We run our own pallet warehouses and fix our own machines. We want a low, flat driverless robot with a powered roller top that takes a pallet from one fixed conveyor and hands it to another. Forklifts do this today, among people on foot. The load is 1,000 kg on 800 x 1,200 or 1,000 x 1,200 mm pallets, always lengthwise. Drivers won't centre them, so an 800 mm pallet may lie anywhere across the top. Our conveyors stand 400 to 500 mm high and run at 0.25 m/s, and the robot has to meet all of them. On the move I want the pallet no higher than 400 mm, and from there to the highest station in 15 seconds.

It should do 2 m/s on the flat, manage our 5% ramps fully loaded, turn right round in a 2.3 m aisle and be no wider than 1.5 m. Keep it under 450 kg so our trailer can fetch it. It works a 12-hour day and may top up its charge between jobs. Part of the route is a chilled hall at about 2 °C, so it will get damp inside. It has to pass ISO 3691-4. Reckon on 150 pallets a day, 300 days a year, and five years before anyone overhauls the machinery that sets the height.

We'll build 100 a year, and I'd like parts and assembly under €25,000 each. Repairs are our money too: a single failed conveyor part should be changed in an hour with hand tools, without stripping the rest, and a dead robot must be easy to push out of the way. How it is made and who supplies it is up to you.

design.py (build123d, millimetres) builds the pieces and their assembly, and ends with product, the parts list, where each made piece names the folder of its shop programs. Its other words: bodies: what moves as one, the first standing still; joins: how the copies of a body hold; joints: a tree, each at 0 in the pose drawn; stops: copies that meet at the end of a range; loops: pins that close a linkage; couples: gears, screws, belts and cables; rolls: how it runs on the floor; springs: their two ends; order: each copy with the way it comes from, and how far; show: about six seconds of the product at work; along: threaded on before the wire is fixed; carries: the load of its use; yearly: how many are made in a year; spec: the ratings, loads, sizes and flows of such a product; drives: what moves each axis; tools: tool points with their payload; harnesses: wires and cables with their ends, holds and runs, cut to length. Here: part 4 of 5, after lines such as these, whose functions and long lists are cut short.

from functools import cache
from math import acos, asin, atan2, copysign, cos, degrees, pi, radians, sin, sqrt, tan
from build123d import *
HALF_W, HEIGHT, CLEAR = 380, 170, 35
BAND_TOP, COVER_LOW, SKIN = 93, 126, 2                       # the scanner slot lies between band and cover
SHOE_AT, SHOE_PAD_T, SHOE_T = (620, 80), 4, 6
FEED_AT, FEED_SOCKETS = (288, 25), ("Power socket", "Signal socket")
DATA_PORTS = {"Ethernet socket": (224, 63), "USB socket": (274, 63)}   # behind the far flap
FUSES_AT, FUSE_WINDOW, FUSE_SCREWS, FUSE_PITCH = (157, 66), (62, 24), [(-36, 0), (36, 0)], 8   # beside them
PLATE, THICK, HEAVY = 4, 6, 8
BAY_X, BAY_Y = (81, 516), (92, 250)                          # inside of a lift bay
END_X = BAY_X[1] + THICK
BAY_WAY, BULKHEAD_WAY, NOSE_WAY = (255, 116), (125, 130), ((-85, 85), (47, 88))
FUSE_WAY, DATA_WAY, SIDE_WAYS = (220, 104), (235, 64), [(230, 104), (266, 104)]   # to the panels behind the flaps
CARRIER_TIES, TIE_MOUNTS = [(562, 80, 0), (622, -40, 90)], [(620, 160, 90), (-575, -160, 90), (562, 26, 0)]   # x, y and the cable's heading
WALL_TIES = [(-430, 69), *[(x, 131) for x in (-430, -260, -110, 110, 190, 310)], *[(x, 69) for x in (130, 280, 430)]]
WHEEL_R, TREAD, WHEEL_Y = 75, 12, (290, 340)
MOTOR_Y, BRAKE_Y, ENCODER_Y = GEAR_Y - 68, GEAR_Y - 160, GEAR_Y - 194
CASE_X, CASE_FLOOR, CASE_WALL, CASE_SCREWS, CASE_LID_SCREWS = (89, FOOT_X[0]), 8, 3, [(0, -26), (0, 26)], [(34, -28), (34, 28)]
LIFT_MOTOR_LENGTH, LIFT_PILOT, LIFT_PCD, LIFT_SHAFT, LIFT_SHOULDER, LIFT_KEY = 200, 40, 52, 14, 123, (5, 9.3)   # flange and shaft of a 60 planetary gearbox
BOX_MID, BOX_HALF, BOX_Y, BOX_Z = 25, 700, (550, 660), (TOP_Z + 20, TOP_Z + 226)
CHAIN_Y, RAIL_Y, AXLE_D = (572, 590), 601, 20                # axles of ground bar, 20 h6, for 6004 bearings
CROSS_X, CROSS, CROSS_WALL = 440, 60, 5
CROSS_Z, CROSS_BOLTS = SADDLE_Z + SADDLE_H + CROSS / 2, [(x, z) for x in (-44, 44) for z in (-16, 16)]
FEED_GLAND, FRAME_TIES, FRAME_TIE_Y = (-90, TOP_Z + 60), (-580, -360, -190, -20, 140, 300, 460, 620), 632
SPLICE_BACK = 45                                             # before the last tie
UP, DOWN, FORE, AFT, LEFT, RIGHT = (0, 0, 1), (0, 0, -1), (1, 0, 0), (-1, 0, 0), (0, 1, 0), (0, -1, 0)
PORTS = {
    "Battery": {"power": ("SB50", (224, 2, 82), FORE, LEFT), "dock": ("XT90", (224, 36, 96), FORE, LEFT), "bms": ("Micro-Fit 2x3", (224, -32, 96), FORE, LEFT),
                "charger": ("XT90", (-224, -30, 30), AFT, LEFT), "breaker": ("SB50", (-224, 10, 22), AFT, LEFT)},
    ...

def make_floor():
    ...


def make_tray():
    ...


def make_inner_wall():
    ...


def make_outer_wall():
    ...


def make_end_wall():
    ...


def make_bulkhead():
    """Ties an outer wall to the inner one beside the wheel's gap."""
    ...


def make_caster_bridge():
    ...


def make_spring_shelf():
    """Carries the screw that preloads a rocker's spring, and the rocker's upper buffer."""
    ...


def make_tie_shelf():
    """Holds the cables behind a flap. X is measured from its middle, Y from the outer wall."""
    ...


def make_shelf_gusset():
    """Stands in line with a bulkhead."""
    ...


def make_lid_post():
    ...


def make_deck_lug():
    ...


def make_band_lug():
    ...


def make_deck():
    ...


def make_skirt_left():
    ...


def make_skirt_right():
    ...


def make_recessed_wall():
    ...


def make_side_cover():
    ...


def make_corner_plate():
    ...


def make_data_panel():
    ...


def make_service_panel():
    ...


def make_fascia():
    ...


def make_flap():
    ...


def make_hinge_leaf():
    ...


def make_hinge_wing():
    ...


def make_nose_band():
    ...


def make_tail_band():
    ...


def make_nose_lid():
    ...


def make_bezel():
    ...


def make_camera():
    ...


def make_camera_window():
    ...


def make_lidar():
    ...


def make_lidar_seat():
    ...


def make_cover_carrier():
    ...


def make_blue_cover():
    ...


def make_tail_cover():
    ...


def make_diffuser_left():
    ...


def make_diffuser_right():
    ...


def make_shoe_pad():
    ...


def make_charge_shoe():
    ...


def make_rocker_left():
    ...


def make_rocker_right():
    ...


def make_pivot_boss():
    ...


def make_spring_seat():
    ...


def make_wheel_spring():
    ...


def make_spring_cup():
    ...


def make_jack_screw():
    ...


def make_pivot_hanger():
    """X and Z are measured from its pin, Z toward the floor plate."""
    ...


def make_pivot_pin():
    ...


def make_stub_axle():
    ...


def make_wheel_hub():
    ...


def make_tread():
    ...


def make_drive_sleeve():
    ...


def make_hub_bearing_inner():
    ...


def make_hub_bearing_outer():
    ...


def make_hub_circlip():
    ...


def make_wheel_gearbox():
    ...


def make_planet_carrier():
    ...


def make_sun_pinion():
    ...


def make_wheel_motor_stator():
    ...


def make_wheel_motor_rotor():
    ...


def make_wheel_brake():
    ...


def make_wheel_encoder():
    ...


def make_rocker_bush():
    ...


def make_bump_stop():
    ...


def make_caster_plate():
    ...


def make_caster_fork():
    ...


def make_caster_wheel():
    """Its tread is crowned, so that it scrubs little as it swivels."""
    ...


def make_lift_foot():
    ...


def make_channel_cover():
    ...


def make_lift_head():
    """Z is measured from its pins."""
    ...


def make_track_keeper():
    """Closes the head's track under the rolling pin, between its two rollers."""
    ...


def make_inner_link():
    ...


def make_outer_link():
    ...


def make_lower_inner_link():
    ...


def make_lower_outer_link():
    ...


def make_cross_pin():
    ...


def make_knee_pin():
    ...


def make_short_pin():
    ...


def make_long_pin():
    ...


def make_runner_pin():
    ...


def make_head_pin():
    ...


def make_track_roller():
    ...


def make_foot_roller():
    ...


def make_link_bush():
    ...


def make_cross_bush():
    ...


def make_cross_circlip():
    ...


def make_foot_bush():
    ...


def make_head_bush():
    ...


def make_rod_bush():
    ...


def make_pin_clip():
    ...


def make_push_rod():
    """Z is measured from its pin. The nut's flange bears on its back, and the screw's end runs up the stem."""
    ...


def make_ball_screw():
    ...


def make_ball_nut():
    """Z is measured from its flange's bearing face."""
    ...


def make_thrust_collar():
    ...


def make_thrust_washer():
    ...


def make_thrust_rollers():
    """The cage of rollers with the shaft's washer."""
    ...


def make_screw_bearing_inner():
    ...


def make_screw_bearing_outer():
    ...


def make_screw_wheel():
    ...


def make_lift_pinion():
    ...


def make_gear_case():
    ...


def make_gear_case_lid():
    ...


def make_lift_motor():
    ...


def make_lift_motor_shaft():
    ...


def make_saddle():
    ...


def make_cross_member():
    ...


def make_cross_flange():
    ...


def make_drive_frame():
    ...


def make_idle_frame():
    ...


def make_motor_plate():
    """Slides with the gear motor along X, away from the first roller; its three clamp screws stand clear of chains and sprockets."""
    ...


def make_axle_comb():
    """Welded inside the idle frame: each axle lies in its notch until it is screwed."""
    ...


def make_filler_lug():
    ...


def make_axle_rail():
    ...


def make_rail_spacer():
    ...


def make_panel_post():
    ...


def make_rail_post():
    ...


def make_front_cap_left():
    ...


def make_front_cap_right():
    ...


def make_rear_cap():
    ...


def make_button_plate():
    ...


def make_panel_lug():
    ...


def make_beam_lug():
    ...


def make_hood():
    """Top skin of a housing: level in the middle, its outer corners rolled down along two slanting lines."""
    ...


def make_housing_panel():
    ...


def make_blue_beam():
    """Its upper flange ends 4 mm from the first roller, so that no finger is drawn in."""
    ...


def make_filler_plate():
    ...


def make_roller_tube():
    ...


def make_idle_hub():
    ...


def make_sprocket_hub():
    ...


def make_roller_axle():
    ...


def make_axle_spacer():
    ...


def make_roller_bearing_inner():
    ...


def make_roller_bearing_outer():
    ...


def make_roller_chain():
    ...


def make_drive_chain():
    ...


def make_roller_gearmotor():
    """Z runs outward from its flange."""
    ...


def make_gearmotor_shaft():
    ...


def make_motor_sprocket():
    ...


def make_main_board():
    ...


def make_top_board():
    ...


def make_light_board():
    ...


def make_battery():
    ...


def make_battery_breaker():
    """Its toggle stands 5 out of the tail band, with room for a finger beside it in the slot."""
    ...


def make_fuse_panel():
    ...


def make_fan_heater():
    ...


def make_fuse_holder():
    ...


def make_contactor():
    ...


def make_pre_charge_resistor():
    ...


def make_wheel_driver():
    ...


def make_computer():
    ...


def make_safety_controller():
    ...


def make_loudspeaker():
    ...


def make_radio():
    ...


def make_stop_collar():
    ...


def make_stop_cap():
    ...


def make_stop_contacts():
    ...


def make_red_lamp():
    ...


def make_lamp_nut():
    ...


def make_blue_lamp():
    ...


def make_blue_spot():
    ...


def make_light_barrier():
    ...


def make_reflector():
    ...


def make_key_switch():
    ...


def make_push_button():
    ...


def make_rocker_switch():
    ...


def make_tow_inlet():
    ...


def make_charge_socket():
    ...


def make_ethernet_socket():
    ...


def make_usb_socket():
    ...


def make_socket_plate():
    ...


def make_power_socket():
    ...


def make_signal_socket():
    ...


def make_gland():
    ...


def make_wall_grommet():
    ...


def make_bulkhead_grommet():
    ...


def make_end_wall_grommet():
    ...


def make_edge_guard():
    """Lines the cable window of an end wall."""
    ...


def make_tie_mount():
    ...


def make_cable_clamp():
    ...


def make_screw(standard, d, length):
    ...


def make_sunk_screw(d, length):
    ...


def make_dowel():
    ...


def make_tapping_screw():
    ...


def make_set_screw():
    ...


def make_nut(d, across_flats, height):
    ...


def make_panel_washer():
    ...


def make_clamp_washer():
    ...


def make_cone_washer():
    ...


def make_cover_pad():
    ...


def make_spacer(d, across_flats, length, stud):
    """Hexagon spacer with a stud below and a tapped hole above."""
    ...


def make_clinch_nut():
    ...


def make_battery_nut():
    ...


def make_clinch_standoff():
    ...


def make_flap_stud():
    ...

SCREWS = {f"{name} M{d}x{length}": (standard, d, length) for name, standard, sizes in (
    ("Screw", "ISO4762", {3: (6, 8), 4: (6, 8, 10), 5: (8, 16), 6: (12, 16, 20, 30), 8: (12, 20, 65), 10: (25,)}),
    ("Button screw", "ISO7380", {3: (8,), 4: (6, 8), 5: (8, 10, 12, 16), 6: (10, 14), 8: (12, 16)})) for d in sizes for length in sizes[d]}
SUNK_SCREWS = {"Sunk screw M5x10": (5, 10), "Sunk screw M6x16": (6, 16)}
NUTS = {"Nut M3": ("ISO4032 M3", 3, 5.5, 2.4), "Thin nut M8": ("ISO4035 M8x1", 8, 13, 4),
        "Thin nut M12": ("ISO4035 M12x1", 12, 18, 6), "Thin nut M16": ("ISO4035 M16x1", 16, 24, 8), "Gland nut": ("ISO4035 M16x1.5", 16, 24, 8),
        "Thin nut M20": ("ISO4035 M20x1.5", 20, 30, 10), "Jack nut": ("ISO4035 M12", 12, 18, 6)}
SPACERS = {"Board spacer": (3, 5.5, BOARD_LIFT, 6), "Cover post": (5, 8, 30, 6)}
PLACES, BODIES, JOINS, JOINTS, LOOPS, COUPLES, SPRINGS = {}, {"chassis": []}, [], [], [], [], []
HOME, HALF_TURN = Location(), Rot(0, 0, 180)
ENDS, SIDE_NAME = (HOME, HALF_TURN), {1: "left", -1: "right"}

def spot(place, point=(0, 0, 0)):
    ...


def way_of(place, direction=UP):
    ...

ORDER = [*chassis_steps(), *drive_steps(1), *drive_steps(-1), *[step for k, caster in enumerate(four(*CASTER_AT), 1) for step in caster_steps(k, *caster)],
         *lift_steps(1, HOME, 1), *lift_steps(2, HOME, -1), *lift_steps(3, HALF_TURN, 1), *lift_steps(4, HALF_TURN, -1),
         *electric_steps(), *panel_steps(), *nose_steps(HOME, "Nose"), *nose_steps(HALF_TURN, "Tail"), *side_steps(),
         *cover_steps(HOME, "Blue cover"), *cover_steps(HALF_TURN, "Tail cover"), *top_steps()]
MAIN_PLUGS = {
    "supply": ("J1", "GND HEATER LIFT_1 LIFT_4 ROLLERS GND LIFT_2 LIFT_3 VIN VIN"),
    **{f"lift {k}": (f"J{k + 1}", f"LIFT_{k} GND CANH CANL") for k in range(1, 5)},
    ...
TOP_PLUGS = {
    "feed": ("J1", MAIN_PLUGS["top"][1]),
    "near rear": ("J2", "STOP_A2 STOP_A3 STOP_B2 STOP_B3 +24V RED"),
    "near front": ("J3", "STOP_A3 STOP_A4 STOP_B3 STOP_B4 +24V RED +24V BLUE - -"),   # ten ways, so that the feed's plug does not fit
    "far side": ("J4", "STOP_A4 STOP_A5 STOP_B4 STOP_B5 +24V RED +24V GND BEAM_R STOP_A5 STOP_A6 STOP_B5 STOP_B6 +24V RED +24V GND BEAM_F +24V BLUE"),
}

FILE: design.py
# Free lengths between each harness's ends and holds, in the order of its runs.
CUT_LIST = {
    "Battery lead": [155, 240], "Fuse link": [98], "Contactor link": [87], "Driver link": [125], "Breaker loop": [175],
    "Board supply": [76, 250, 115, 100, 200], "Dock lead": [360, 290, 85, 140], "Charger lead": [190], "Pre-charge in": [70], "Pre-charge out": [70],
    **dict.fromkeys(("Wheel left", "Wheel right"), [120, 115, 120, 140, 215, 160]), "Safe speed": [220, 151, 152, 170, 124, 145],
    "Lift 1": [86, 186], "Lift 2": [86, 205], "Lift 3": [125, 635], "Lift 4": [125, 628],
    "Spine": [63, 153, 53, 31, 60, 115, 190], "Safety": [110], "Computer": [65], "Front lidar": [235], "Front lidar data": [305],
    "Front camera": [115], "Front stop": [240, 127], "Radio": [320],
    "Data panel": [63, 145, 73, 180, 110, 39, 66, 100], "Service panel": [230, 60, 51, 155, 125, 90, 60, 42, 39],
    "Nose lights": [165, 120, 150, 170, 170],
    "Tail right": [150, 123, 84, 226, 158, 180, 145, 140, 195, 215, 130, 120, 150, 170, 170],
    "Tail left": [135, 125, 85, 224, 158, 195, 100, 290, 315, 145, 165, 140, 85],
    "Deck power": [385], "Deck signals": [380], "Roller power": [775, 265], "Top signals": [770, 100],
    "Top near rear": [125, 230, 180, 175], "Top near front": [145, 165, 165, 165, 118, 46, 185, 175, 120],
    "Top far side": [170, 1188, 105, 46, 91, 175, 175, 165, 165, 165, 118, 46, 180, 175, 210, 185, 175, 220, 120],
}
COLOURS = {"+24V": "red", "ROLL": "red", "GND": "black", "STOP": "orange"}
CORES = ("brown", "white", "blue", "black", "grey", "pink", "violet", "orange", "green", "yellow", "red")
SENSOR_PINS = (1, 3, 4)                                                            # M8 plug to IEC 60947-5-2: brown plus, blue minus, black output
JACKETS = {2: 3.8, 3: 4, 4: 4.3, 6: 5.8, 8: 6.3, 10: 6.8, 12: 7.4}                 # diameter of LiYY 0.25 by its cores
HARNESSES = []


def harness(name, ends, runs, wires=(), holds=None, cables=(), after="Battery-1", braided=()):
    lengths, laid = iter(CUT_LIST.get(name, ())), []
    for k, run in enumerate(runs):
        via = []
        for stop in run[:-1]:
            via += [stop, next(lengths, 0)] if isinstance(stop, str) else [list(stop)]
        laid.append({"via": via + [run[-1]], **({"cover": "braid"} if k in braided else {})})
    HARNESSES.append({"name": name, "after": after, "ends": ends, "holds": holds or {}, "runs": laid, "wires": list(wires), "cables": list(cables)})


def terminal(piece, copy, kind, point, out=DOWN, row=FORE, **more):
    place = PLACES[piece][copy - 1]
    return {"on": f"{piece}-{copy}", "by": kind, "at": spot(place, point), "out": way_of(place, out), "row": way_of(place, row), **more}


def port(piece, name, copy=1, **more):
    return terminal(piece, copy, *PORTS[piece][name], **more)


def plug(name, **more):
    return {"board": "Main board-1" if name in MAIN_PLUGS else "Top board-1", "ref": {**MAIN_PLUGS, **TOP_PLUGS}[name][0], **more}


def nets_of(name):
    return {**MAIN_PLUGS, **TOP_PLUGS}[name][1].split()


def colour(net):
    return COLOURS.get(net[:4], "white")


def pinned(name, targets, first=1):
    """The pins of a board's plug, dealt out to so many pins of each target in turn."""
    pins = [(target, pin) for target, count in targets.items() for pin in (SENSOR_PINS if "beam" in target else range(1, count + 1))]
    return [(net, k, *pin) for k, (net, pin) in enumerate(zip(nets_of(name)[first - 1:], pins), first)]


def wired(name, targets, size="AWG24", amps=0.2, first=1):
    return [[net, f"{name}.{k}", f"{target}.{pin}", f"{size} {colour(net)}", amps] for net, k, target, pin in pinned(name, targets, first) if "CAN" not in net]


def cabled(name, targets, amps, first=1, kind="cable"):
    """A jacketed control cable from a board's plug to each target."""
    pins = [(f"{net}>STRIP" if "STRIP" in net else net, *rest) for net, *rest in pinned(name, targets, first)]
    return [{"kind": f"{count}x0.25 {kind}", "d": JACKETS[count], "from": name, "to": target,
             "cores": [[net, str(k), str(pin), CORES[pin - 1], amps] for net, k, end, pin in pins if end == target]} for target, count in targets.items()]

def spliced(name, splice, targets, amps, first=1):
    """One multi-core cable from a board's plug to a crimped splice, and a short lead from there to each target."""
    pins, leads = pinned(name, targets, first), cabled(name, targets, amps, first)
    count, way = len(pins) + len(pins) % 2, lambda k: int(k) - first + 1
    return [{"kind": f"{count}x0.25 cable", "d": JACKETS[count], "from": name, "to": splice, "cores": [[net, str(k), str(way(k)), CORES[k - first], amps] for net, k, *_ in pins]},
            *[{**lead, "from": splice, "cores": [[net, str(way(k)), *rest] for net, k, *rest in lead["cores"]]} for lead in leads]]


def can_pairs(name, targets, mm2=0.14, d=4):
    """Each screen's drain wire shares the GND contact at the board's end."""
    return [{"kind": f"2x{mm2} screened twisted pair", "d": d, "from": name, "to": target,
             "cores": [["CANH", str(k), str(pin), "yellow", 0.05], ["CANL", str(k + 1), str(pin + 1), "green", 0.05]]}
            for net, k, target, pin in pinned(name, targets) if net == "CANH"]


def cable(kind, d, start, end, nets, amps):
    """In a hybrid cable CAN has a thin, twisted and screened pair of its own."""
    cores = [[net, str(k), str(k), *((f"{shade} 0.34 mm2", 0.05) if "CAN" in net else (shade, amps))] for k, (net, shade) in enumerate(zip(nets, CORES), 1)]
    return {"kind": kind, "d": d, "from": start, "to": end, "cores": cores}


def ready_made(kind, start, end):
    return {"kind": kind, "d": 4, "from": start, "to": end, "amps": 0.6 if "USB" in kind else 0.1}


def tie(copy, point, along=FORE, **more):
    return {"tie": copy, "at": list(point), "along": list(along), **more}


def wall_tie(s, k, rise, radius):
    x, z = WALL_TIES[k]
    return tie(f"Inner wall-{1 if s > 0 else 2}", (x, s * (BAY_Y[0] - PLATE - radius), z + rise))


def mount_tie(k, radius):
    place = PLACES["Tie mount"][k - 1]
    return tie(f"Tie mount-{k}", spot(place, (0, 0, 5 + radius)), way_of(place, FORE))


def stop_end(copy):
    return terminal("Stop contacts", copy, "screw", (0, 0, -34), pitch=5)


def power_harnesses():
    heavy, amps, sb50 = "16 mm2 silicone", 75, 120                                 # an SB50 with 16 mm2 contacts is rated 120 A
    harness("Battery lead", {"battery": port("Battery", "power", amps=sb50), "fuse": port("Fuse holder", "in"), "driver": port("Wheel driver", "minus")},
            [["battery", (26, -22, 123), (64, -54, 112), "fuse"], ["battery", (60, 4, 134), (145, 0, 125), "driver"]],
            [["VBAT", "battery.1", "fuse.1", f"{heavy} red", amps], ["GND", "battery.2", "driver.1", f"{heavy} black", amps]])
    for name, net, start, over, end in (("Fuse link", "FUSED", port("Fuse holder", "out"), (107, -39, 117), port("Contactor", "b")),
                                        ("Contactor link", "LINK", port("Contactor", "a"), (73, 9, 118), port("Contactor", "a", 2)),
                                        ("Driver link", "+48V", port("Contactor", "b", 2), (136, 25, 120), port("Wheel driver", "plus"))):
        harness(name, {"in": start, "out": end}, [["in", over, "out"]], [[net, "in.1", "out.1", f"{heavy} red", amps]])
    for name, net, pole in (("Pre-charge in", "LINK", "a"), ("Pre-charge out", "+48V", "b")):
        ends = {"tap": port("Contactor", f"{pole} tap", 2), "resistor": port("Pre-charge resistor", pole)}
        harness(name, ends, [["tap", (ends["tap"]["at"][0], 59, 101), "resistor"]], [[net, "tap.1", "resistor.1", "1.5 mm2 silicone red", 1.2]])
    harness("Breaker loop", {"battery": port("Battery", "breaker", keyed="red housing", amps=sb50), "breaker": port("Battery breaker", "poles", pitch=16)},
            [["battery", (-555, 35, 54), (-556, 110, 51), "breaker"]], [[net, f"battery.{k}", f"breaker.{k}", f"{heavy} red", amps] for k, net in enumerate(("CELLS", "PACK"), 1)])
    (out_x, out_z), (in_x, in_z) = SIDE_WAYS[0], FUSE_WAY
    fused = [(k, net) for k, net in enumerate(nets_of("supply")[:-1], 1) if net != "GND"]
    harness("Board supply", {"supply": plug("supply", fitted_in_place=True), "driver": port("Wheel driver", "out", pitch=6), "fuse": port("Fuse holder", "logic"),
                             "panel": terminal("Fuse panel", 1, "lead", (18, FUSE_WINDOW[1] / 2, -15), LEFT, pitch=2)},
            [["panel", "shelf", (out_x, 252, out_z + 2), (in_x, 130, in_z + 2), (in_x, 90, in_z + 1), "fork"], ["fork", (255, 8, 118), (278, -4, 105), "supply"],
             ["fork", (221, -5, 105), "driver"], ["fork", (200, -10, 120), (125, -62, 95), "fuse"]],
            [*[["+48V", f"driver.{k}", f"panel.{k}", "2.5 mm2 silicone red", 14.2] for k in (1, 2)], ["VBAT", "fuse.1", "panel.3", "1.5 mm2 silicone red", 3],
             *[[net, f"panel.{way}", f"supply.{k}", "1.5 mm2 silicone red", {"HEATER": 0.9, "VIN": 2.1, "ROLLERS": 8.5}.get(net, 7.1)] for way, (k, net) in enumerate(fused, 4)],
             *[["GND", f"supply.{k}", f"driver.{pin}", "2.5 mm2 silicone black", 15.7] for k, pin in ((1, 3), (6, 4))]],
            {"shelf": mount_tie(4, 6.3), "fork": {"at": [224, 48, 114], "along": RIGHT}}, after="@data panel", braided=[0])
    shoe = lambda s, screw: {"on": f"Screw M5x8-{screw}", "by": "ring M5", "at": [SHOE_AT[0], s * SHOE_AT[1], CLEAR - SHOE_PAD_T], "out": [-0.8, 0, 0.6], "row": UP}
    harness("Dock lead", {"battery": port("Battery", "dock"), "plus": shoe(1, 1), "minus": shoe(-1, 2)},
            [["battery", (100, 42, 138), (230, 62, 138), "wall", (400, 72, 112), (480, 32, 80), (519, 26, 58), "floor"], ["floor", (588, 62, 46), "plus"], ["floor", (590, 0, 44), (594, -62, 44), "minus"]],
            [["DOCK", "battery.1", "plus.1", "4 mm2 silicone red", 32], ["GND", "battery.2", "minus.1", "4 mm2 silicone black", 32]],
            {"wall": wall_tie(1, 6, -7, 5), "floor": mount_tie(3, 5)}, braided=[0])
    harness("Charger lead", {"battery": port("Battery", "charger"), "socket": terminal("Charge socket", 1, "screw", (0, 0, -26), pitch=10)},
            [["battery", (-550, -42, 69), (-570, -110, 70), "socket"]],
            [["CHARGE", "battery.1", "socket.1", "4 mm2 silicone red", 32], ["GND", "battery.2", "socket.2", "4 mm2 silicone black", 32]])


def motor_harness(s, k):
    side, inward = SIDE_NAME[s], (0, -s, 0)
    lead = lambda piece, point, out: {"on": f"{piece}-{k}", "by": "lead", "at": list(point), "out": list(out), "row": FORE}
    ends = {"motor": lead("Wheel motor stator", (24, s * BRAKE_Y, WHEEL_R + 26), inward), "brake": lead("Wheel brake", (27, s * 78, WHEEL_R), FORE) | {"row": LEFT},
            "encoder": lead("Wheel encoder", (0, s * 49, WHEEL_R + 25), UP), **{f"{name} plug": port("Wheel driver", f"{side} {name}") for name in ("phases", "encoder")},
            "brake plug": plug(f"{side} brake")}
    runs = [["motor", (50, s * 68, 112), "wall", (160, s * 68, 116), "phases plug"], ["brake", (55, s * 80, 105), "wall"], ["encoder", (40, s * 54, 128), "wall"],
            ["wall", (170, s * 80, 104), (220, s * 76, 84), (270, s * 72, 90), "brake plug"], ["wall", (185, s * 58, 122), "encoder plug"]]
    wires = [[phase, f"motor.{pin}", f"phases plug.{pin}", f"2.5 mm2 silicone {shade}", 23] for pin, (phase, shade) in enumerate(zip("UVW", ("brown", "black", "grey")), 1)]
    wires += [[net, f"brake.{pin}", f"brake plug.{pin}", f"AWG22 silicone {colour(net)}", 0.5] for pin, net in enumerate(("BRAKE", "GND"), 1)]
    harness(f"Wheel {side}", ends, runs, wires, {"wall": wall_tie(s, 4, -9, 6.5)},
            [cable("8x0.14 robot cable", 4.8, "encoder", "encoder plug", "+5V GND A1 B1 A2 B2 CLOCK DATA".split(), 0.1)])


def speed_harness():
    """The safe output of each wheel's encoder goes straight to the safety controller."""
    ends, cables = {}, []
    for k, (s, side) in enumerate(SIDE_NAME.items(), 1):
        ends[side] = {"on": f"Wheel encoder-{k}", "by": "lead", "at": [25, s * 53, WHEEL_R], "out": FORE, "row": LEFT}
        ends[f"{side} plug"] = port("Safety controller", f"{side} encoder", keyed="label")
        cables.append(cable("6x0.14 screened robot cable", 4.8, side, f"{side} plug", [f"{net}_{k}" for net in ("+8V", "0V", "SIN", "REFSIN", "COS", "REFCOS")], 0.1))
    harness("Safe speed", ends, [["left", (56, 20, 78), (54, -45, 80), (85, -81, 80), "w7", "w8", "w9", (500, -60, 74), (545, -75, 64), "left plug"],
                                 ["right", (80, -80, 74), "w7"], ["w9", (495, -62, 68), (532, -78, 60), "right plug"]],
            holds={f"w{k}": wall_tie(-1, k, 7, 4.2) for k in (7, 8, 9)}, cables=cables)


def lift_harness(k, e, s):
    """A lift motor's own lead; e and s are the end and the side of the robot on which it lies."""
    name, lane, outlet = f"lift {k}", BAY_WAY[0] + 4.5 * e, (0, 39, CASE_X[1] + LIFT_MOTOR_LENGTH - 22)
    way = ["cover"] if e > 0 else ["cover", (-135, s * 135, 122), *[(x, s * BULKHEAD_WAY[0], BULKHEAD_WAY[1]) for x in (-78, 0, 78)], (205, s * 140, 126)]
    way += [(lane, s * 104, BAY_WAY[1] - 2), (lane, s * 88, BAY_WAY[1] - 2), (300, s * 54, 114) if e > 0 else (298, s * 44, 114)]
    harness(name.capitalize(), {"motor": terminal("Lift motor", k, "lead", outlet), name: plug(name, keyed="by its lead's length and label")},
            [["motor", *way, name]], holds={"cover": mount_tie(8 + k, 3.4)}, cables=[cable("2x1.0 + 2x0.34 screened twisted pair hybrid cable", 6.8, name, "motor", nets_of(name), 7.1)])


def control_harnesses():
    ends = {"spine": plug("spine"), "driver": port("Wheel driver", "control"), "k1": port("Contactor", "coil"), "k2": port("Contactor", "coil", 2),
            "heater": port("Fan heater", "power"), "bms": port("Battery", "bms")}
    pins = {"driver": 7, "k1": 3, "k2": 4}
    # A contactor's pins: 1 and 2 the coil, 3 and 5 the mirror contact, 4 and 6 the make contact
    links = [["MIRROR_MID", "k1.5", "k2.5", "AWG24 white", 0.1], ["BRAKE_OUT", "driver.8", "k1.4", "AWG24 violet", 1], ["BRAKE_MID", "k1.6", "k2.6", "AWG24 violet", 1]]
    harness("Spine", ends, [["spine", (266, 35, 100), "a", (170, 32, 95), (135, 8, 100), "b"], ["a", "driver"], ["b", "k1"], ["b", (92, 35, 112), "k2"],
                            ["b", (60, 8, 98), (30, 4, 102), "heater"], ["b", (60, 6, 104), (20, -24, 106), (-6, -36, 128), "bms"]],
            wired("spine", pins, amps=1) + links, {"a": {"at": [245, 26, 110], "along": AFT}, "b": {"at": [112, 8, 104], "along": AFT}},
            [*can_pairs("spine", pins), *cabled("spine", {"heater": 2}, 0.9, first=15), *cabled("spine", {"bms": 6}, 0.2, first=17, kind="screened twisted pair cable")])
    harness("Safety", {"safety": plug("safety"), "unit": port("Safety controller", "io")}, [["safety", (562, -58, 53), "unit"]],
            wired("safety", {"unit": 24}, amps=0.4), cables=can_pairs("safety", {"unit": 24}))
    harness("Computer", {"computer": plug("computer", keyed="label"), "unit": port("Computer", "power")}, [["computer", (536, 70, 54), "unit"]],
            wired("computer", {"unit": 4}, "AWG22", 1.1), cables=can_pairs("computer", {"unit": 4}))
    harness("Front lidar", {"front lidar": plug("front lidar"), "unit": port("Lidar", "io")}, [["front lidar", (545, -22, 68), (561, -90, 77), "unit"]],
            cables=[cable("10x0.14 cable", 5.4, "front lidar", "unit", nets_of("front lidar"), 0.2)])
    harness("Front lidar data", {"pc": port("Computer", "front lidar"), "unit": port("Lidar", "net")}, [["pc", (580, -50, 76), "unit"]], cables=[ready_made("Cat6", "pc", "unit")])
    harness("Front camera", {"pc": port("Computer", "front camera"), "unit": port("Camera", "usb")}, [["pc", (588, 35, 60), "unit"]], cables=[ready_made("USB cable", "pc", "unit")])
    harness("Front stop", {"front stop": plug("front stop", keyed="yellow housing"), "stop": stop_end(1)},
            [["front stop", (560, 6, 56), (606, 40, 53), (612, 110, 50), "floor", (612, 205, 55), (596, 230, 62), (586, 250, 65), "stop"]],
            holds={"floor": mount_tie(1, 2.2)}, cables=cabled("front stop", {"stop": 4}, 0.2))
    harness("Radio", {"pc": port("Computer", "radio"), "unit": port("Radio", "net", fitted_in_place=True)},
            [["pc", (550, 48, 80), (519, 42, 82), (480, 48, 108), (498, 68, 134), (519, 70, 136), (543, 69, 136), (576, 40, 137), "unit"]], cables=[ready_made("Cat6", "pc", "unit")])
    (x, z), wall = SIDE_WAYS[1], BAY_Y[1] + PLATE / 2
    harness("Data panel", {"pc net": port("Computer", "service net", exit=AFT), "pc usb": port("Computer", "service usb", exit=AFT),
                           **{name: port(socket, "back", exit=FORE, after="Fuse panel-1") for name, socket in zip(("net", "usb"), DATA_PORTS)}},
            [["pc net", "inlet", (488, 232, 90), (492, 238, 122), "front", "back", (300, 215, 118), (x, wall - 12, z + 2), "shelf", (x + 4, 316, 98), (x - 2, 308, 72), "fork", "net"],
             ["pc usb", "inlet"], ["fork", (195, 303, 50), "usb"]],
            holds={"inlet": {"at": [END_X, *DATA_WAY], "along": AFT}, "front": mount_tie(7, 3.5), "back": mount_tie(8, 3.5), "shelf": mount_tie(5, 3.5),
                   "fork": {"at": [240, 303, 61], "along": AFT}},
            cables=[ready_made("Cat6", "pc net", "net"), ready_made("USB cable", "pc usb", "usb")], after="@data panel")
    switches = {"inlet": ("Tow inlet", 1, -13), "key": ("Key switch", 1, -26), "tow": ("Rocker switch", 1, -22), "dim": ("Rocker switch", 2, -22),
                "wake": ("Push button", 1, -26), "reset": ("Push button", 2, -26)}
    # The tow switch joins 1 and 2 to run, or 3 and 4 to tow
    towing = [["KEY_1", "jacket.1", "key.1", "AWG24 white", 0.2], ["KEY_MID", "key.2", "tow.1", "AWG24 white", 0.2], ["KEY_2", "jacket.2", "tow.2", "AWG24 white", 0.2],
              ["TOW_IN", "inlet.1", "tow.4", "AWG24 violet", 1], ["TOW", "jacket.3", "tow.3", "AWG24 violet", 1], ["GND", "jacket.4", "inlet.2", "AWG24 black", 1]]
    buttons = [[net, f"jacket.{k}", f"{target}.{pin}", f"AWG24 {colour(net)}", 0.05] for net, k, target, pin in pinned("panel", {"dim": 2, "wake": 2, "reset": 2}, first=5)]
    harness("Service panel", {"panel": plug("panel"), "jacket": {"by": "strip", "at": [x, 22 - wall, z + 3], "along": RIGHT},
                              **{name: terminal(piece, copy, "solder", (0, 0, z), pitch=4) for name, (piece, copy, z) in switches.items()}},
            [["panel", (268, -58, 100), (255, -76, 121), (255, -90, 121), (258, -170, 116), "jacket"], ["jacket", "shelf", "fan"], *[["fan", name] for name in switches]],
            towing + buttons, {"shelf": mount_tie(6, 3.2), "fan": {"at": [250, -303, 86], "along": [-0.5, 0, -0.87]}},
            [cable("10x0.25 cable", 6.2, "panel", "jacket", nets_of("panel"), 1)], after="@service panel")


def lamp_branches(k, end):
    """The two light strips and the spot on a cover carrier."""
    ties = {name: tie(f"Cover carrier-{k}", spot(end, (x, y, COVER_LOW + radius)), way_of(end * Rot(0, 0, heading), FORE))
            for (name, radius), (x, y, heading) in zip((("inlet", 5.4), ("across", 2.5)), CARRIER_TIES)}
    ends = {"near": {"board": f"Light board-{2 * k - 1}", "ref": "J1"}, "far": {"board": f"Light board-{2 * k}", "ref": "J1"}, "spot": terminal("Blue spot", k, "solder", (0, 0, -12), pitch=3)}
    runs = [["inlet", spot(end, (580, 105, 132)), spot(end, (578, 150, 133)), "near"], ["inlet", spot(end, (612, 45, 138)), "spot"],
            ["inlet", spot(end, (618, 55, 130)), "across", spot(end, (618, -125, 131)), spot(end, (588, -152, 133)), "far"]]
    return ends, ties, runs


def long_harnesses():
    lamps = {"near": 2, "far": 2, "spot": 2}
    ends, ties, runs = lamp_branches(1, HOME)
    harness("Nose lights", {"front lights": plug("front lights"), **ends}, [["front lights", (478, 76, 124), (519, 77, 135), (541, 77, 133), "inlet"], *runs],
            holds=ties, cables=cabled("front lights", lamps, 0.1))
    ends, ties, runs = lamp_branches(2, HALF_TURN)
    harness("Tail right", {"rear lights": plug("rear lights"), "rear stop": plug("rear stop"), "stop": stop_end(2), **ends},
            [["rear lights", (385, -76, 123), "w6", (250, -83, 143), "w5", "w4", "w3", "w2", "w1", (-519, -74, 136), (-541, -76, 134), "inlet"], ["rear stop", (370, -66, 115), "w6"],
             ["w2", (-345, -82, 106), "w0", (-519, -77, 70), (-565, -105, 52), "floor", (-578, -235, 60), "stop"], *runs],
            holds={**{f"w{k}": wall_tie(-1, k, 7, 5 if k else 2.5) for k in range(7)}, "floor": mount_tie(2, 2.2), **ties},
            cables=cabled("rear lights", lamps, 0.1) + cabled("rear stop", {"stop": 4}, 0.2), after="Lidar-1", braided=[0])
    ends = {"rear lidar": plug("rear lidar"), "pc net": port("Computer", "rear lidar"), "pc usb": port("Computer", "rear camera"),
            "io": port("Lidar", "io", 2), "net": port("Lidar", "net", 2), "camera": port("Camera", "usb", 2), "sounder": port("Loudspeaker", "in")}
    harness("Tail left", ends,
            [["rear lidar", (378, 64, 115), "w6", "w5", "w4", (0, 82, 140), "w3", "w2", (-345, 80, 108), "w0", "tail"], ["pc net", (519, 60, 72), (490, 52, 82), (440, 66, 112), (380, 80, 136), "w6"],
             ["pc usb", (545, 56, 60), (519, 50, 68), (485, 44, 78), (430, 60, 106), (380, 76, 130), "w6"], ["tail", (-558, 115, 74), "io"], ["tail", (-578, 115, 78), "net"],
             ["tail", (-570, 50, 72), (-595, 8, 75), "camera"], ["tail", (-570, 68, 70), "sounder"]],
            holds={**{f"w{k}": wall_tie(1, k, 8, 5.5) for k in (0, 2, 3, 4, 5, 6)}, "tail": {"at": [-524, 77, 74], "along": AFT}},
            cables=[cable("10x0.14 cable", 5.4, "rear lidar", "io", nets_of("rear lidar")[:10], 0.2), *cabled("rear lidar", {"sounder": 2}, 0.2, first=11),
                    ready_made("Cat6", "pc net", "net"), ready_made("USB cable", "pc usb", "camera")], after="Lidar-1", braided=[0])


def feed_harnesses():
    """Two M12 feed-throughs in the deck. Below, each has a plug on a loop that reaches 250 above the walls; above, a slack cable to the top."""
    below = lambda k, kind: terminal(FEED_SOCKETS[k - 1], 1, kind, (0, 0, -26), DOWN, LEFT, exit=FORE)
    above = lambda k, kind: terminal(FEED_SOCKETS[k - 1], 1, kind, (0, 0, 12), UP, LEFT, exit=AFT)
    loop = lambda name, y: [[name, (355, y, 97), (440, y, 72), (472, y, 102), (440, y, 132), "socket"]]
    signals, pins = "6x0.25 + 2x0.34 screened twisted pair hybrid robot cable", {"socket": 4}
    harness("Deck power", {"conveyor": plug("conveyor"), "socket": below(1, "M12 power")}, loop("conveyor", FEED_AT[1]),
            wired("conveyor", pins, "AWG16 silicone", 8.5), cables=can_pairs("conveyor", pins, 0.34, 4.6), braided=[0])
    harness("Deck signals", {"top": plug("top"), "socket": below(2, "M12 8")}, loop("top", -FEED_AT[1]), cables=[cable(signals, 6.3, "top", "socket", nets_of("top"), 0.3)])
    clamp, gland = PLACES["Cable clamp"][0], PLACES["Gland"][0]
    harness("Roller power", {"deck": above(1, "M12 power"), "motor": terminal("Roller gearmotor", 1, "M12 power", (0, 0, -272))},
            [["deck", (-80, 36, 225), "clamp", (-525, 85, 305), "motor"]], holds={"clamp": {"by": "Cable clamp-1", "at": spot(clamp, (0, 0, 7)), "along": AFT}},
            cables=[cable("2x1.5 + 2x0.34 screened twisted pair hybrid robot cable", 8, "deck", "motor", nets_of("conveyor"), 8.5)], after="Cable clamp-1")
    harness("Top signals", {"deck": above(2, "M12 8"), "feed": plug("feed", fitted_in_place=True)},
            [["deck", (60, -90, 205), (-70, -330, 280), "gland", (-105, -590, 322), "feed"]], holds={"gland": {"by": "Gland-1", "at": spot(gland, (0, 0, 8.5)), "along": RIGHT}},
            cables=[cable(signals, 6.3, "deck", "feed", nets_of("feed"), 0.3)], after="@right housing")


def top_harnesses():
    def corner(s, e, way, trunk=None):
        """The stop button and the lamps at one end of a housing, and the ties that lead there. A trunk cable ends in a splice before the last tie."""
        copy, tag, frame = (1 if s > 0 else 3) + (e < 0), "front" if e > 0 else "rear", "Drive frame-1" if s > 0 else "Idle frame-1"
        on_flange = lambda x, radius: [x, s * FRAME_TIE_Y, BOX_Z[0] + PLATE + radius]
        ties = {f"t{k}": tie(frame, on_flange(FRAME_TIES[k], JACKETS[trunk] / 2 if trunk and k != way[-1] else 5)) for k in way}
        ends = {f"{tag} stop": stop_end(copy + 2), f"{tag} red": terminal("Red lamp", copy, "screw", (0, 0, -28), pitch=8)}
        if s > 0:
            ends[f"{tag} beam"] = terminal("Light barrier", 1 + (e > 0), "M8 3", (0, 22, 4), LEFT)
        if e > 0:
            ends["blue"] = terminal("Blue lamp", 1 + (s < 0), "solder", (0, 0, -22), pitch=4)
        *stops, final = ties
        branches, pins = [[final, name] for name in ends], {name: {"stop": 4, "beam": 3}.get(name.split()[-1], 2) for name in ends}
        if trunk:
            ends[f"{tag} splice"] = {"by": "splice", "at": on_flange(FRAME_TIES[way[-1]] - e * SPLICE_BACK, 6), "along": [e, 0, 0], "body": "lift"}
            stops.append(f"{tag} splice")
        return ends, ties, [*stops, final], branches, pins

    ends, ties, way, branches, pins = corner(-1, -1, (1, 0))
    harness("Top near rear", {"near rear": plug("near rear"), **ends}, [["near rear", *way], *branches], holds=ties, cables=cabled("near rear", pins, 0.05), after="@right housing")
    ends, ties, way, branches, pins = corner(-1, 1, range(3, len(FRAME_TIES)), 8)
    harness("Top near front", {"near front": plug("near front"), **ends}, [["near front", *way], *branches], holds=ties,
            cables=spliced("near front", "front splice", pins, 0.05), after="@right housing")
    ends, ties, ways, branches, pins = zip(corner(1, -1, (0,), 10), corner(1, 1, range(1, len(FRAME_TIES)), 12))
    tube = [(-CROSS_X, y, CROSS_Z) for y in (-300, 300, BOX_Y[0])]
    harness("Top far side", {"far side": plug("far side", fitted_in_place=True), **ends[0], **ends[1]},
            [["far side", (-410, -606, 322), "mouth"], ["mouth", *tube, "tee"], *[["tee", *way] for way in ways], *branches[0], *branches[1]],
            holds={"mouth": {"at": [-CROSS_X, -BOX_Y[0] - 16, CROSS_Z], "along": LEFT}, "tee": {"at": [-CROSS_X, RAIL_Y + 20, CROSS_Z - 4], "along": LEFT}, **ties[0], **ties[1]},
            cables=spliced("far side", "rear splice", pins[0], 0.05) + spliced("far side", "front splice", pins[1], 0.05, first=10), after="@right housing", braided=[1])


# Supply rails
#   VBAT 48 V, 75 A   cells, the 80 A breaker at the tail, and the pack's own contactor, whose coil passes the key switch and the tow switch: each makes the robot dead.
#                     Then a 100 A back-up fuse; a 10 A branch feeds two fuses behind the left flap, 2 A for the heater and 5 A for the 24 V converter
#   +48V, 72 A        after two contactors in series: the wheel driver, and by its 30 A outlet five fuses behind the left flap, 7.5 A a lift and 10 A for the rollers.
#                     The driver holds its intake to 72 A: on a pack at 42 V rated torque at 2 m/s takes 62 A, and peak torque is there up to 1.1 m/s.
#                     47 ohm bridge the second contactor. The first closes on 1.2 A, and the second 0.6 s later, once the driver reports its 2200 uF within 1 V of the pack;
#                     if not, the first opens again. Only then does the outlet ramp up
#   +24V, 5 A         TPS54560 on the main board; one resetting fuse for safety controller, scanners, coils, lamps and top board,
#                     one (+24VB) for the wheel driver and the brakes, and one (+24VC) for the computer with its cameras and radio
#   +3V3, 1 A         a TSR 1 module on the main board and on the top board
# Loads
#   wheel motors, encoders           wheel driver, by Wheel left and Wheel right
#   wheel brakes, 2 x 0.5 A          the driver's brake output through a make contact of each contactor in series, by Spine, then a diode on the main board
#                                    and Wheel left and Wheel right: either contactor sets the brakes, whatever the driver does
#   towing                           a 24 V hand pack with a hold-to-run button, plugged in behind the right flap, frees both brakes through the tow switch, a resetting fuse
#                                    and a second diode. It needs no pack, converter or program, and the same switch has opened the pack's contactor
#   lift motors                      their own CAN drivers, by Lift 1 to 4; each stops and brakes when it is 1 mm out of step or misses the heartbeat
#   roller gear motor                its own CAN driver, by Deck power and Roller power
#   scanners, cameras, radio         safety controller and computer, by Front lidar, Front camera, Radio and Tail left
#   encoders' safe outputs           safety controller, by Safe speed. It picks the scanners' fields by speed, direction and turn, and stops the robot if it outruns its field.
#                                    The fields reach 4.8 m at 2 m/s, 3 m at 1.5, 1.6 m at 1 and 0.5 m at 0.3: enough for 1000 kg down 5% either way round at friction 0.5,
#                                    with 0.2 s to react, 10% for wear, the top's overhang and 0.1 m for the scanner. Ramps are driven at 0.7 m/s
#   gap between base and top         the lift moves only while the wheels stand. The safety controller hears its four encoders on CAN, and lets it come down only in the
#                                    lowering field, 1.8 m all round the base (ISO 13855); whoever enters drops both contactors, and the lift's spring brakes hold the top
#   six stop buttons                 two channels in series to the safety controller, which drops both contactors, and so the brakes, and the driver's torque
#   lamps, sounder, light barriers   low-side outputs and inputs of the two boards; the fan heater has its own thermostat, by Spine
# CAN runs at 250 kbit/s on screened twisted pairs. It is terminated on the main board and the top board, and no stub is longer than 1.5 m.
power_harnesses()
motor_harness(1, 1)
motor_harness(-1, 2)
speed_harness()
for lift_set in ((1, 1, 1), (2, 1, -1), (3, -1, -1), (4, -1, 1)):
    lift_harness(*lift_set)
control_harnesses()
long_harnesses()
feed_harnesses()
top_harnesses()


def copies(name, piece):
    return [place * piece for place in PLACES[name]]


if __name__ == "__main__":
    assembly = Compound(children=[
        *copies("Floor", make_floor()),  # Floor
        *copies("Tray", make_tray()),  # Tray
        *copies("End wall", make_end_wall()),  # End wall
        *copies("Inner wall", make_inner_wall()),  # Inner wall
        *copies("Bulkhead", make_bulkhead()),  # Bulkhead
        *copies("Outer wall", make_outer_wall()),  # Outer wall
        *copies("Caster bridge", make_caster_bridge()),  # Caster bridge
        *copies("Spring shelf", make_spring_shelf()),  # Spring shelf
        *copies("Shelf gusset", make_shelf_gusset()),  # Shelf gusset
        *copies("Deck lug", make_deck_lug()),  # Deck lug
        *copies("Tie shelf", make_tie_shelf()),  # Tie shelf
        *copies("Band lug", make_band_lug()),  # Band lug
        *copies("Lid post", make_lid_post()),  # Lid post
        *copies("Rocker left", make_rocker_left()),  # Rocker left
        *copies("Pivot boss", make_pivot_boss()),  # Pivot boss
        *copies("Spring seat", make_spring_seat()),  # Spring seat
        *copies("Wheel spring", make_wheel_spring()),  # Wheel spring
        *copies("Spring cup", make_spring_cup()),  # Spring cup
        *copies("Jack screw", make_jack_screw()),  # Jack screw
        *copies("Jack nut", make_nut(*NUTS["Jack nut"][1:])),  # Jack nut
        *copies("Rocker bush", make_rocker_bush()),  # Rocker bush
        *copies("Stub axle", make_stub_axle()),  # Stub axle
        *copies("Wheel gearbox", make_wheel_gearbox()),  # Wheel gearbox
        *copies("Planet carrier", make_planet_carrier()),  # Planet carrier
        *copies("Sun pinion", make_sun_pinion()),  # Sun pinion
        *copies("Wheel motor stator", make_wheel_motor_stator()),  # Wheel motor stator
        *copies("Wheel motor rotor", make_wheel_motor_rotor()),  # Wheel motor rotor
        *copies("Wheel brake", make_wheel_brake()),  # Wheel brake
        *copies("Wheel encoder", make_wheel_encoder()),  # Wheel encoder
        *copies("Screw M5x16", make_screw(*SCREWS["Screw M5x16"])),  # Screw M5x16
        *copies("Screw M6x30", make_screw(*SCREWS["Screw M6x30"])),  # Screw M6x30
        *copies("Wheel hub", make_wheel_hub()),  # Wheel hub
        *copies("Tread", make_tread()),  # Tread
        *copies("Hub bearing outer", make_hub_bearing_outer()),  # Hub bearing outer
        *copies("Hub bearing inner", make_hub_bearing_inner()),  # Hub bearing inner
        *copies("Hub circlip", make_hub_circlip()),  # Hub circlip
        *copies("Drive sleeve", make_drive_sleeve()),  # Drive sleeve
        *copies("Button screw M6x14", make_screw(*SCREWS["Button screw M6x14"])),  # Button screw M6x14
        *copies("Pivot hanger", make_pivot_hanger()),  # Pivot hanger
        *copies("Pivot pin", make_pivot_pin()),  # Pivot pin
        *copies("Set screw", make_set_screw()),  # Set screw
        *copies("Bump stop", make_bump_stop()),  # Bump stop
        *copies("Dowel", make_dowel()),  # Dowel
        *copies("Button screw M8x12", make_screw(*SCREWS["Button screw M8x12"])),  # Button screw M8x12
        *copies("Rocker right", make_rocker_right()),  # Rocker right
        *copies("Caster plate", make_caster_plate()),  # Caster plate
        *copies("Caster fork", make_caster_fork()),  # Caster fork
        *copies("Caster wheel", make_caster_wheel()),  # Caster wheel
        *copies("Button screw M8x16", make_screw(*SCREWS["Button screw M8x16"])),  # Button screw M8x16
        *copies("Lift foot", make_lift_foot()),  # Lift foot
        *copies("Foot bush", make_foot_bush()),  # Foot bush
        *copies("Ball screw", make_ball_screw()),  # Ball screw
        *copies("Ball nut", make_ball_nut()),  # Ball nut
        *copies("Push rod", make_push_rod()),  # Push rod
        *copies("Rod bush", make_rod_bush()),  # Rod bush
        *copies("Thrust collar", make_thrust_collar()),  # Thrust collar
        *copies("Thrust rollers", make_thrust_rollers()),  # Thrust rollers
        *copies("Thrust washer", make_thrust_washer()),  # Thrust washer
        *copies("Screw bearing outer", make_screw_bearing_outer()),  # Screw bearing outer
        *copies("Screw bearing inner", make_screw_bearing_inner()),  # Screw bearing inner
        *copies("Gear case", make_gear_case()),  # Gear case
        *copies("Lift motor", make_lift_motor()),  # Lift motor
        *copies("Lift motor shaft", make_lift_motor_shaft()),  # Lift motor shaft
        *copies("Screw wheel", make_screw_wheel()),  # Screw wheel
        *copies("Lift pinion", make_lift_pinion()),  # Lift pinion
        *copies("Gear case lid", make_gear_case_lid()),  # Gear case lid
        *copies("Channel cover", make_channel_cover()),  # Channel cover
        *copies("Runner pin", make_runner_pin()),  # Runner pin
        *copies("Head pin", make_head_pin()),  # Head pin
        *copies("Head bush", make_head_bush()),  # Head bush
        *copies("Screw M6x20", make_screw(*SCREWS["Screw M6x20"])),  # Screw M6x20
        *copies("Long pin", make_long_pin()),  # Long pin
        *copies("Foot roller", make_foot_roller()),  # Foot roller
        *copies("Short pin", make_short_pin()),  # Short pin
        *copies("Inner link", make_inner_link()),  # Inner link
        *copies("Knee pin", make_knee_pin()),  # Knee pin
        *copies("Outer link", make_outer_link()),  # Outer link
        *copies("Link bush", make_link_bush()),  # Link bush
        *copies("Lower inner link", make_lower_inner_link()),  # Lower inner link
        *copies("Lower outer link", make_lower_outer_link()),  # Lower outer link
        *copies("Cross pin", make_cross_pin()),  # Cross pin
        *copies("Cross bush", make_cross_bush()),  # Cross bush
        *copies("Cross circlip", make_cross_circlip()),  # Cross circlip
        *copies("Track roller", make_track_roller()),  # Track roller
        *copies("Lift head", make_lift_head()),  # Lift head
        *copies("Track keeper", make_track_keeper()),  # Track keeper
        *copies("Button screw M4x8", make_screw(*SCREWS["Button screw M4x8"])),  # Button screw M4x8
        *copies("Pin clip", make_pin_clip()),  # Pin clip
        *copies("Screw M6x16", make_screw(*SCREWS["Screw M6x16"])),  # Screw M6x16
        *copies("Sunk screw M6x16", make_sunk_screw(*SUNK_SCREWS["Sunk screw M6x16"])),  # Sunk screw M6x16
        *copies("Shoe pad", make_shoe_pad()),  # Shoe pad
        *copies("Charge shoe", make_charge_shoe()),  # Charge shoe
        *copies("Screw M4x10", make_screw(*SCREWS["Screw M4x10"])),  # Screw M4x10
        *copies("Cone washer", make_cone_washer()),  # Cone washer

        *copies("Screw M5x8", make_screw(*SCREWS["Screw M5x8"])),  # Screw M5x8
        *copies("Wall grommet", make_wall_grommet()),  # Wall grommet
        *copies("Bulkhead grommet", make_bulkhead_grommet()),  # Bulkhead grommet
        *copies("End wall grommet", make_end_wall_grommet()),  # End wall grommet
        *copies("Edge guard", make_edge_guard()),  # Edge guard
        *copies("Tie mount", make_tie_mount()),  # Tie mount
        *copies("Fan heater", make_fan_heater()),  # Fan heater
        *copies("Screw M4x8", make_screw(*SCREWS["Screw M4x8"])),  # Screw M4x8
        *copies("Fuse holder", make_fuse_holder()),  # Fuse holder
        *copies("Contactor", make_contactor()),  # Contactor
        *copies("Pre-charge resistor", make_pre_charge_resistor()),  # Pre-charge resistor
        *copies("Wheel driver", make_wheel_driver()),  # Wheel driver
        *copies("Computer", make_computer()),  # Computer
        *copies("Safety controller", make_safety_controller()),  # Safety controller
        *copies("Loudspeaker", make_loudspeaker()),  # Loudspeaker
        *copies("Battery breaker", make_battery_breaker()),  # Battery breaker
        *copies("Board spacer", make_spacer(*SPACERS["Board spacer"])),  # Board spacer
        *copies("Main board", make_main_board()),  # Main board
        *copies("Screw M3x6", make_screw(*SCREWS["Screw M3x6"])),  # Screw M3x6
        *copies("Lidar seat", make_lidar_seat()),  # Lidar seat
        *copies("Lidar", make_lidar()),  # Lidar
        *copies("Button screw M5x16", make_screw(*SCREWS["Button screw M5x16"])),  # Button screw M5x16
        *copies("Battery nut", make_battery_nut()),  # Battery nut
        *copies("Battery", make_battery()),  # Battery
        *copies("Screw M6x12", make_screw(*SCREWS["Screw M6x12"])),  # Screw M6x12
        *copies("Service panel", make_service_panel()),  # Service panel
        *copies("Fascia", make_fascia()),  # Fascia
        *copies("Tow inlet", make_tow_inlet()),  # Tow inlet
        *copies("Key switch", make_key_switch()),  # Key switch
        *copies("Thin nut M16", make_nut(*NUTS["Thin nut M16"][1:])),  # Thin nut M16
        *copies("Rocker switch", make_rocker_switch()),  # Rocker switch
        *copies("Push button", make_push_button()),  # Push button
        *copies("Data panel", make_data_panel()),  # Data panel
        *copies("Ethernet socket", make_ethernet_socket()),  # Ethernet socket
        *copies("Socket plate", make_socket_plate()),  # Socket plate
        *copies("Button screw M3x8", make_screw(*SCREWS["Button screw M3x8"])),  # Button screw M3x8
        *copies("USB socket", make_usb_socket()),  # USB socket
        *copies("Fuse panel", make_fuse_panel()),  # Fuse panel
        *copies("Flap", make_flap()),  # Flap
        *copies("Flap stud", make_flap_stud()),  # Flap stud
        *copies("Hinge wing", make_hinge_wing()),  # Hinge wing
        *copies("Hinge leaf", make_hinge_leaf()),  # Hinge leaf
        *copies("Nut M3", make_nut(*NUTS["Nut M3"][1:])),  # Nut M3
        *copies("Screw M4x6", make_screw(*SCREWS["Screw M4x6"])),  # Screw M4x6
        *copies("Nose band", make_nose_band()),  # Nose band
        *copies("Nose lid", make_nose_lid()),  # Nose lid
        *copies("Bezel", make_bezel()),  # Bezel
        *copies("Camera", make_camera()),  # Camera
        *copies("Camera window", make_camera_window()),  # Camera window
        *copies("Screw M3x8", make_screw(*SCREWS["Screw M3x8"])),  # Screw M3x8
        *copies("Tapping screw 3.5x9.5", make_tapping_screw()),  # Tapping screw 3.5x9.5
        *copies("Stop collar", make_stop_collar()),  # Stop collar
        *copies("Stop cap", make_stop_cap()),  # Stop cap
        *copies("Stop contacts", make_stop_contacts()),  # Stop contacts
        *copies("Cover carrier", make_cover_carrier()),  # Cover carrier
        *copies("Clinch standoff", make_clinch_standoff()),  # Clinch standoff
        *copies("Clinch nut", make_clinch_nut()),  # Clinch nut
        *copies("Light board", make_light_board()),  # Light board
        *copies("Blue spot", make_blue_spot()),  # Blue spot
        *copies("Thin nut M8", make_nut(*NUTS["Thin nut M8"][1:])),  # Thin nut M8
        *copies("Cover post", make_spacer(*SPACERS["Cover post"])),  # Cover post
        *copies("Cover pad", make_cover_pad()),  # Cover pad
        *copies("Radio", make_radio()),  # Radio
        *copies("Button screw M5x10", make_screw(*SCREWS["Button screw M5x10"])),  # Button screw M5x10
        *copies("Button screw M5x8", make_screw(*SCREWS["Button screw M5x8"])),  # Button screw M5x8
        *copies("Button screw M6x10", make_screw(*SCREWS["Button screw M6x10"])),  # Button screw M6x10
        *copies("Tail band", make_tail_band()),  # Tail band
        *copies("Charge socket", make_charge_socket()),  # Charge socket
        *copies("Corner plate", make_corner_plate()),  # Corner plate
        *copies("Button screw M4x6", make_screw(*SCREWS["Button screw M4x6"])),  # Button screw M4x6
        *copies("Skirt left", make_skirt_left()),  # Skirt left
        *copies("Recessed wall", make_recessed_wall()),  # Recessed wall
        *copies("Side cover", make_side_cover()),  # Side cover
        *copies("Skirt right", make_skirt_right()),  # Skirt right
        *copies("Deck", make_deck()),  # Deck
        *copies("Sunk screw M5x10", make_sunk_screw(*SUNK_SCREWS["Sunk screw M5x10"])),  # Sunk screw M5x10
        *copies("Power socket", make_power_socket()),  # Power socket
        *copies("Thin nut M20", make_nut(*NUTS["Thin nut M20"][1:])),  # Thin nut M20
        *copies("Signal socket", make_signal_socket()),  # Signal socket
        *copies("Blue cover", make_blue_cover()),  # Blue cover
        *copies("Tail cover", make_tail_cover()),  # Tail cover
        *copies("Diffuser left", make_diffuser_left()),  # Diffuser left
        *copies("Diffuser right", make_diffuser_right()),  # Diffuser right
        *copies("Button screw M5x12", make_screw(*SCREWS["Button screw M5x12"])),  # Button screw M5x12
        *copies("Motor plate", make_motor_plate()),  # Motor plate
        *copies("Roller gearmotor", make_roller_gearmotor()),  # Roller gearmotor
        *copies("Gearmotor shaft", make_gearmotor_shaft()),  # Gearmotor shaft
        *copies("Cross member", make_cross_member()),  # Cross member
        *copies("Saddle", make_saddle()),  # Saddle
        *copies("Cross flange", make_cross_flange()),  # Cross flange
        *copies("Screw M8x20", make_screw(*SCREWS["Screw M8x20"])),  # Screw M8x20
        *copies("Panel washer", make_panel_washer()),  # Panel washer
        *copies("Drive frame", make_drive_frame()),  # Drive frame
        *copies("Front cap left", make_front_cap_left()),  # Front cap left
        *copies("Rear cap", make_rear_cap()),  # Rear cap
        *copies("Beam lug", make_beam_lug()),  # Beam lug
        *copies("Panel lug", make_panel_lug()),  # Panel lug
        *copies("Rail spacer", make_rail_spacer()),  # Rail spacer
        *copies("Axle rail", make_axle_rail()),  # Axle rail
        *copies("Rail post", make_rail_post()),  # Rail post
        *copies("Filler lug", make_filler_lug()),  # Filler lug
        *copies("Button plate", make_button_plate()),  # Button plate
        *copies("Panel post", make_panel_post()),  # Panel post
        *copies("Blue lamp", make_blue_lamp()),  # Blue lamp
        *copies("Thin nut M12", make_nut(*NUTS["Thin nut M12"][1:])),  # Thin nut M12
        *copies("Red lamp", make_red_lamp()),  # Red lamp
        *copies("Lamp nut", make_lamp_nut()),  # Lamp nut
        *copies("Light barrier", make_light_barrier()),  # Light barrier
        *copies("Screw M8x65", make_screw(*SCREWS["Screw M8x65"])),  # Screw M8x65
        *copies("Idle frame", make_idle_frame()),  # Idle frame
        *copies("Front cap right", make_front_cap_right()),  # Front cap right
        *copies("Axle comb", make_axle_comb()),  # Axle comb
        *copies("Reflector", make_reflector()),  # Reflector
        *copies("Gland", make_gland()),  # Gland
        *copies("Gland nut", make_nut(*NUTS["Gland nut"][1:])),  # Gland nut
        *copies("Top board", make_top_board()),  # Top board
        *copies("Screw M8x12", make_screw(*SCREWS["Screw M8x12"])),  # Screw M8x12
        *copies("Clamp washer", make_clamp_washer()),  # Clamp washer
        *copies("Motor sprocket", make_motor_sprocket()),  # Motor sprocket
        *copies("Cable clamp", make_cable_clamp()),  # Cable clamp
        *copies("Roller tube", make_roller_tube()),  # Roller tube
        *copies("Sprocket hub", make_sprocket_hub()),  # Sprocket hub
        *copies("Idle hub", make_idle_hub()),  # Idle hub
        *copies("Roller bearing outer", make_roller_bearing_outer()),  # Roller bearing outer
        *copies("Roller bearing inner", make_roller_bearing_inner()),  # Roller bearing inner
        *copies("Roller axle", make_roller_axle()),  # Roller axle
        *copies("Axle spacer", make_axle_spacer()),  # Axle spacer
        *copies("Screw M10x25", make_screw(*SCREWS["Screw M10x25"])),  # Screw M10x25
        *copies("Filler plate", make_filler_plate()),  # Filler plate
        *copies("Drive chain", make_drive_chain()),  # Drive chain
        *copies("Roller chain", make_roller_chain()),  # Roller chain
        *copies("Blue beam", make_blue_beam()),  # Blue beam
        *copies("Housing panel", make_housing_panel()),  # Housing panel
        *copies("Hood", make_hood()),  # Hood
    ])

BLACK, BLUE, ZINC = "#15161a paint", "#1560b8 paint", "zinc steel"
S235, S355, SHEET = "mild steel S235", "structural steel S355", "steel DC01"
MADE = [
    (S355, BLACK, "Floor, Inner wall, Outer wall, End wall, Bulkhead, Spring shelf, Shelf gusset, Deck lug, Band lug, Cover carrier, "
                  "Rocker left, Rocker right, Pivot boss, Spring seat, Axle rail"),
    (S355, "blackened steel", "Inner link, Outer link, Lower inner link, Lower outer link"),
    ("spring steel", BLACK, "Wheel spring"),                                       # SiCr wire, EN 10270-2 FDSiCr
    (S235, BLACK, "Tray, Caster bridge, Deck, Saddle, Cross member, Cross flange, Drive frame, Idle frame, Rail spacer, Rail post, Panel post, Lid post, "
                  "Panel lug, Beam lug, Filler lug, Axle comb"),
    (SHEET, BLACK, "Skirt left, Skirt right, Data panel, Recessed wall, Side cover, Tie shelf, Service panel, Flap, Nose band, Tail band, Nose lid, "
                   "Front cap left, Front cap right, Rear cap, Button plate, Hood, Housing panel, Channel cover, Gear case lid"),
    (SHEET, BLUE, "Blue beam"),
    ("aluminium 5052-H32", "#4f7fc4 paint", "Filler plate"),
    ("aluminium 5052-H32", "aluminium", "Lidar seat, Fascia"),
    ("stainless steel 304", "stainless steel", "Corner plate, Track keeper"),
    ("ABS", "#1768c4 plastic", "Blue cover, Tail cover"),
    ("resin", "#b8ecff plastic", "Diffuser left, Diffuser right"),
    ("PA12", "#202126 plastic", "Bezel"),
    ("acetal (POM)", "black plastic", "Shoe pad"),
    ("copper", "nickel", "Charge shoe"),
    ("steel C45", "blackened steel", "Stub axle, Wheel hub, Drive sleeve, Pivot hanger, Spring cup, Push rod, Lift head"),
    ("alloy steel 42CrMo4", "blackened steel", "Lift foot, Thrust collar, Screw wheel, Lift pinion, Knee pin, Short pin, Long pin, Cross pin, Runner pin, Head pin"),
    ("aluminium 6061-T6", "aluminium", "Gear case"),
    ("phosphor bronze", "bronze", "Track roller, Foot roller"),
    ("rubber", "#402c22 plastic", "Tread"),
    (S235, ZINC, "Roller tube, Idle hub, Axle spacer, Motor plate"),
    (S355, ZINC, "Sprocket hub"),
    ("steel C45", "steel", "Roller axle"),
    ("FR4", "green plastic", "Main board, Top board, Light board"),
]


def thread(d, pitch, start, end, male=False):
    return {"male": male, "d": d, "pitch": pitch, "from": list(start), "to": list(end)}


def tapped(d, pitch, points, z):
    return [thread(d, pitch, (*point, z[0]), (*point, z[1])) for point in points]


def barrel(d, pitch, length):
    return [thread(d, pitch, (0, 0, 0), (0, 0, -length), True)]


def bought(name, grams, finish="black plastic", material="steel", threads=None, **more):
    return {"bought": name, "grams": grams, "finish": finish, "material": material, **({"threads": threads} if threads else {}), **more}


def spacer(name):
    d, across_flats, length, stud = SPACERS[name]
    pitch = {3: 0.5, 5: 0.8, 6: 1}[d]
    return bought(f"hexagon spacer M{d} x {length:g}, male and female", round(0.0066 * across_flats ** 2 * length), ZINC,
                  threads=barrel(d, pitch, stud) + tapped(d, pitch, [(0, 0)], (length, length - 2.5 * d)))


CASTER = "low twin-wheel AGV swivel castor 2 x 65 x 32, trail 32, polyurethane wheels on ball bearings, 540 kg, 430 kg at 2 m/s, 1000 kg at rest or briefly"
MOTOR = "brushless servo motor 48 V 1100 W, 2.8 Nm at 3800 rpm, with 5 Nm spring brake and SIL 2 encoder with a second, safe sine-cosine output"
GEARBOX = "two-stage planetary gearbox 80, 15:1, 110 Nm, sealed, cold-store grease"
LIFT_MOTOR = "brushless servo gear motor 48 V 200 W, 60 frame, 0.64 Nm at 3000 rpm, with planetary gearbox 32:1 for 44 Nm, 1.3 Nm spring brake, absolute encoder and CAN driver"
BALL_SCREW = "rolled ball screw 25 x 5 with flanged nut DIN 69051, 17 kN dynamic and 48 kN static, its end machined by the seller"
THRUST_BEARING = "cylindrical roller thrust bearing 81105, 25 x 42 x 11, 25 kN dynamic and 69 kN static"
SCREW_BEARING = "double-row angular contact ball bearing 3002-2RS, 15 x 32 x 13, 8.6 kN dynamic and 5.4 kN static"
GEARMOTOR = "brushless gear motor 48 V 400 W, 50:1, 55 Nm at 60 rpm, with 2.5 Nm motor brake, Hall sensors and CAN driver"
STOP, CAMERA, HINGE = "emergency stop head 22 mm, twist release", "stereo depth camera 90 x 25 x 25, USB 5 V 3 W", "torque hinge 80 mm, 0.3 Nm, with 90 degree stop"
BOUGHT = {
    **{name: {"bought": f"{standard} M{d}x{length}", "finish": ZINC} for name, (standard, d, length) in SCREWS.items()},
    "Button screw M8x16": {"bought": "ISO7380 M8x16", "finish": "blackened steel"},
    **{name: {"bought": f"ISO10642 M{d}x{length}", "finish": "blackened steel"} for name, (d, length) in SUNK_SCREWS.items()},
    **{name: {"bought": standard} for name, (standard, *_) in NUTS.items()},
    **{name: spacer(name) for name in SPACERS},
    "Tapping screw 3.5x9.5": {"bought": "TAPPING 3.5x9.5"}, "Set screw": {"bought": "ISO4026 M6x8"}, "Pin clip": {"bought": "DIN6799 12", "finish": ZINC},
    "Clinch nut": {"bought": "CLINCH M5"}, "Battery nut": {"bought": "CLINCH M6"}, "Dowel": {"bought": "ISO2338 8x14"}, "Clamp washer": {"bought": "ISO7089 M8"},
    "Jack screw": {"bought": "ISO4026 M12x35", "finish": "blackened steel"}, "Jack nut": {"bought": NUTS["Jack nut"][0], "finish": "blackened steel"},
    "Tow inlet": {"bought": "JACK 5.5x2.1"},
    "Clinch standoff": {"bought": "STANDOFF M3x6"}, "Flap stud": {"bought": "STUD M3x8"}, "Gland": {"bought": "GLAND M16"},
    "Roller bearing inner": {"bought": "BEARING 6004"}, "Roller bearing outer": {"bought": "BEARING 6004"},
    "Panel washer": bought("washer ISO 7093 M6", 3, ZINC), "Cover pad": bought("self-adhesive rubber washer 5.3 x 10 x 2", 0.2, "black rubber", "rubber"),
    "Pivot pin": bought("hardened and ground shaft 20 f7 x 90", 220, "steel"), "Cone washer": bought("conical spring washer DIN 6796 M5", 0.7, ZINC, "spring steel"),
    "Hub bearing inner": bought("ball bearing 6009-2RS", 90, "steel"), "Hub bearing outer": bought("ball bearing 6009-2RS", 155, "steel"),
    "Hub circlip": bought("circlip DIN 471 45 x 1.75", 8, "blackened steel", "spring steel", flexible=True),
    "Rocker bush": bought("dry wrapped flanged bush 20 x 23 x 21.5", 20, "bronze", "bronze"), "Link bush": bought("dry wrapped bush 18 x 20 x 15", 7, "bronze", "bronze"),
    "Cross bush": bought("dry wrapped bush 25 x 28 x 15", 14, "bronze", "bronze"),
    "Cross circlip": bought("circlip DIN 471 25 x 1.2", 2, "blackened steel", "spring steel", flexible=True),
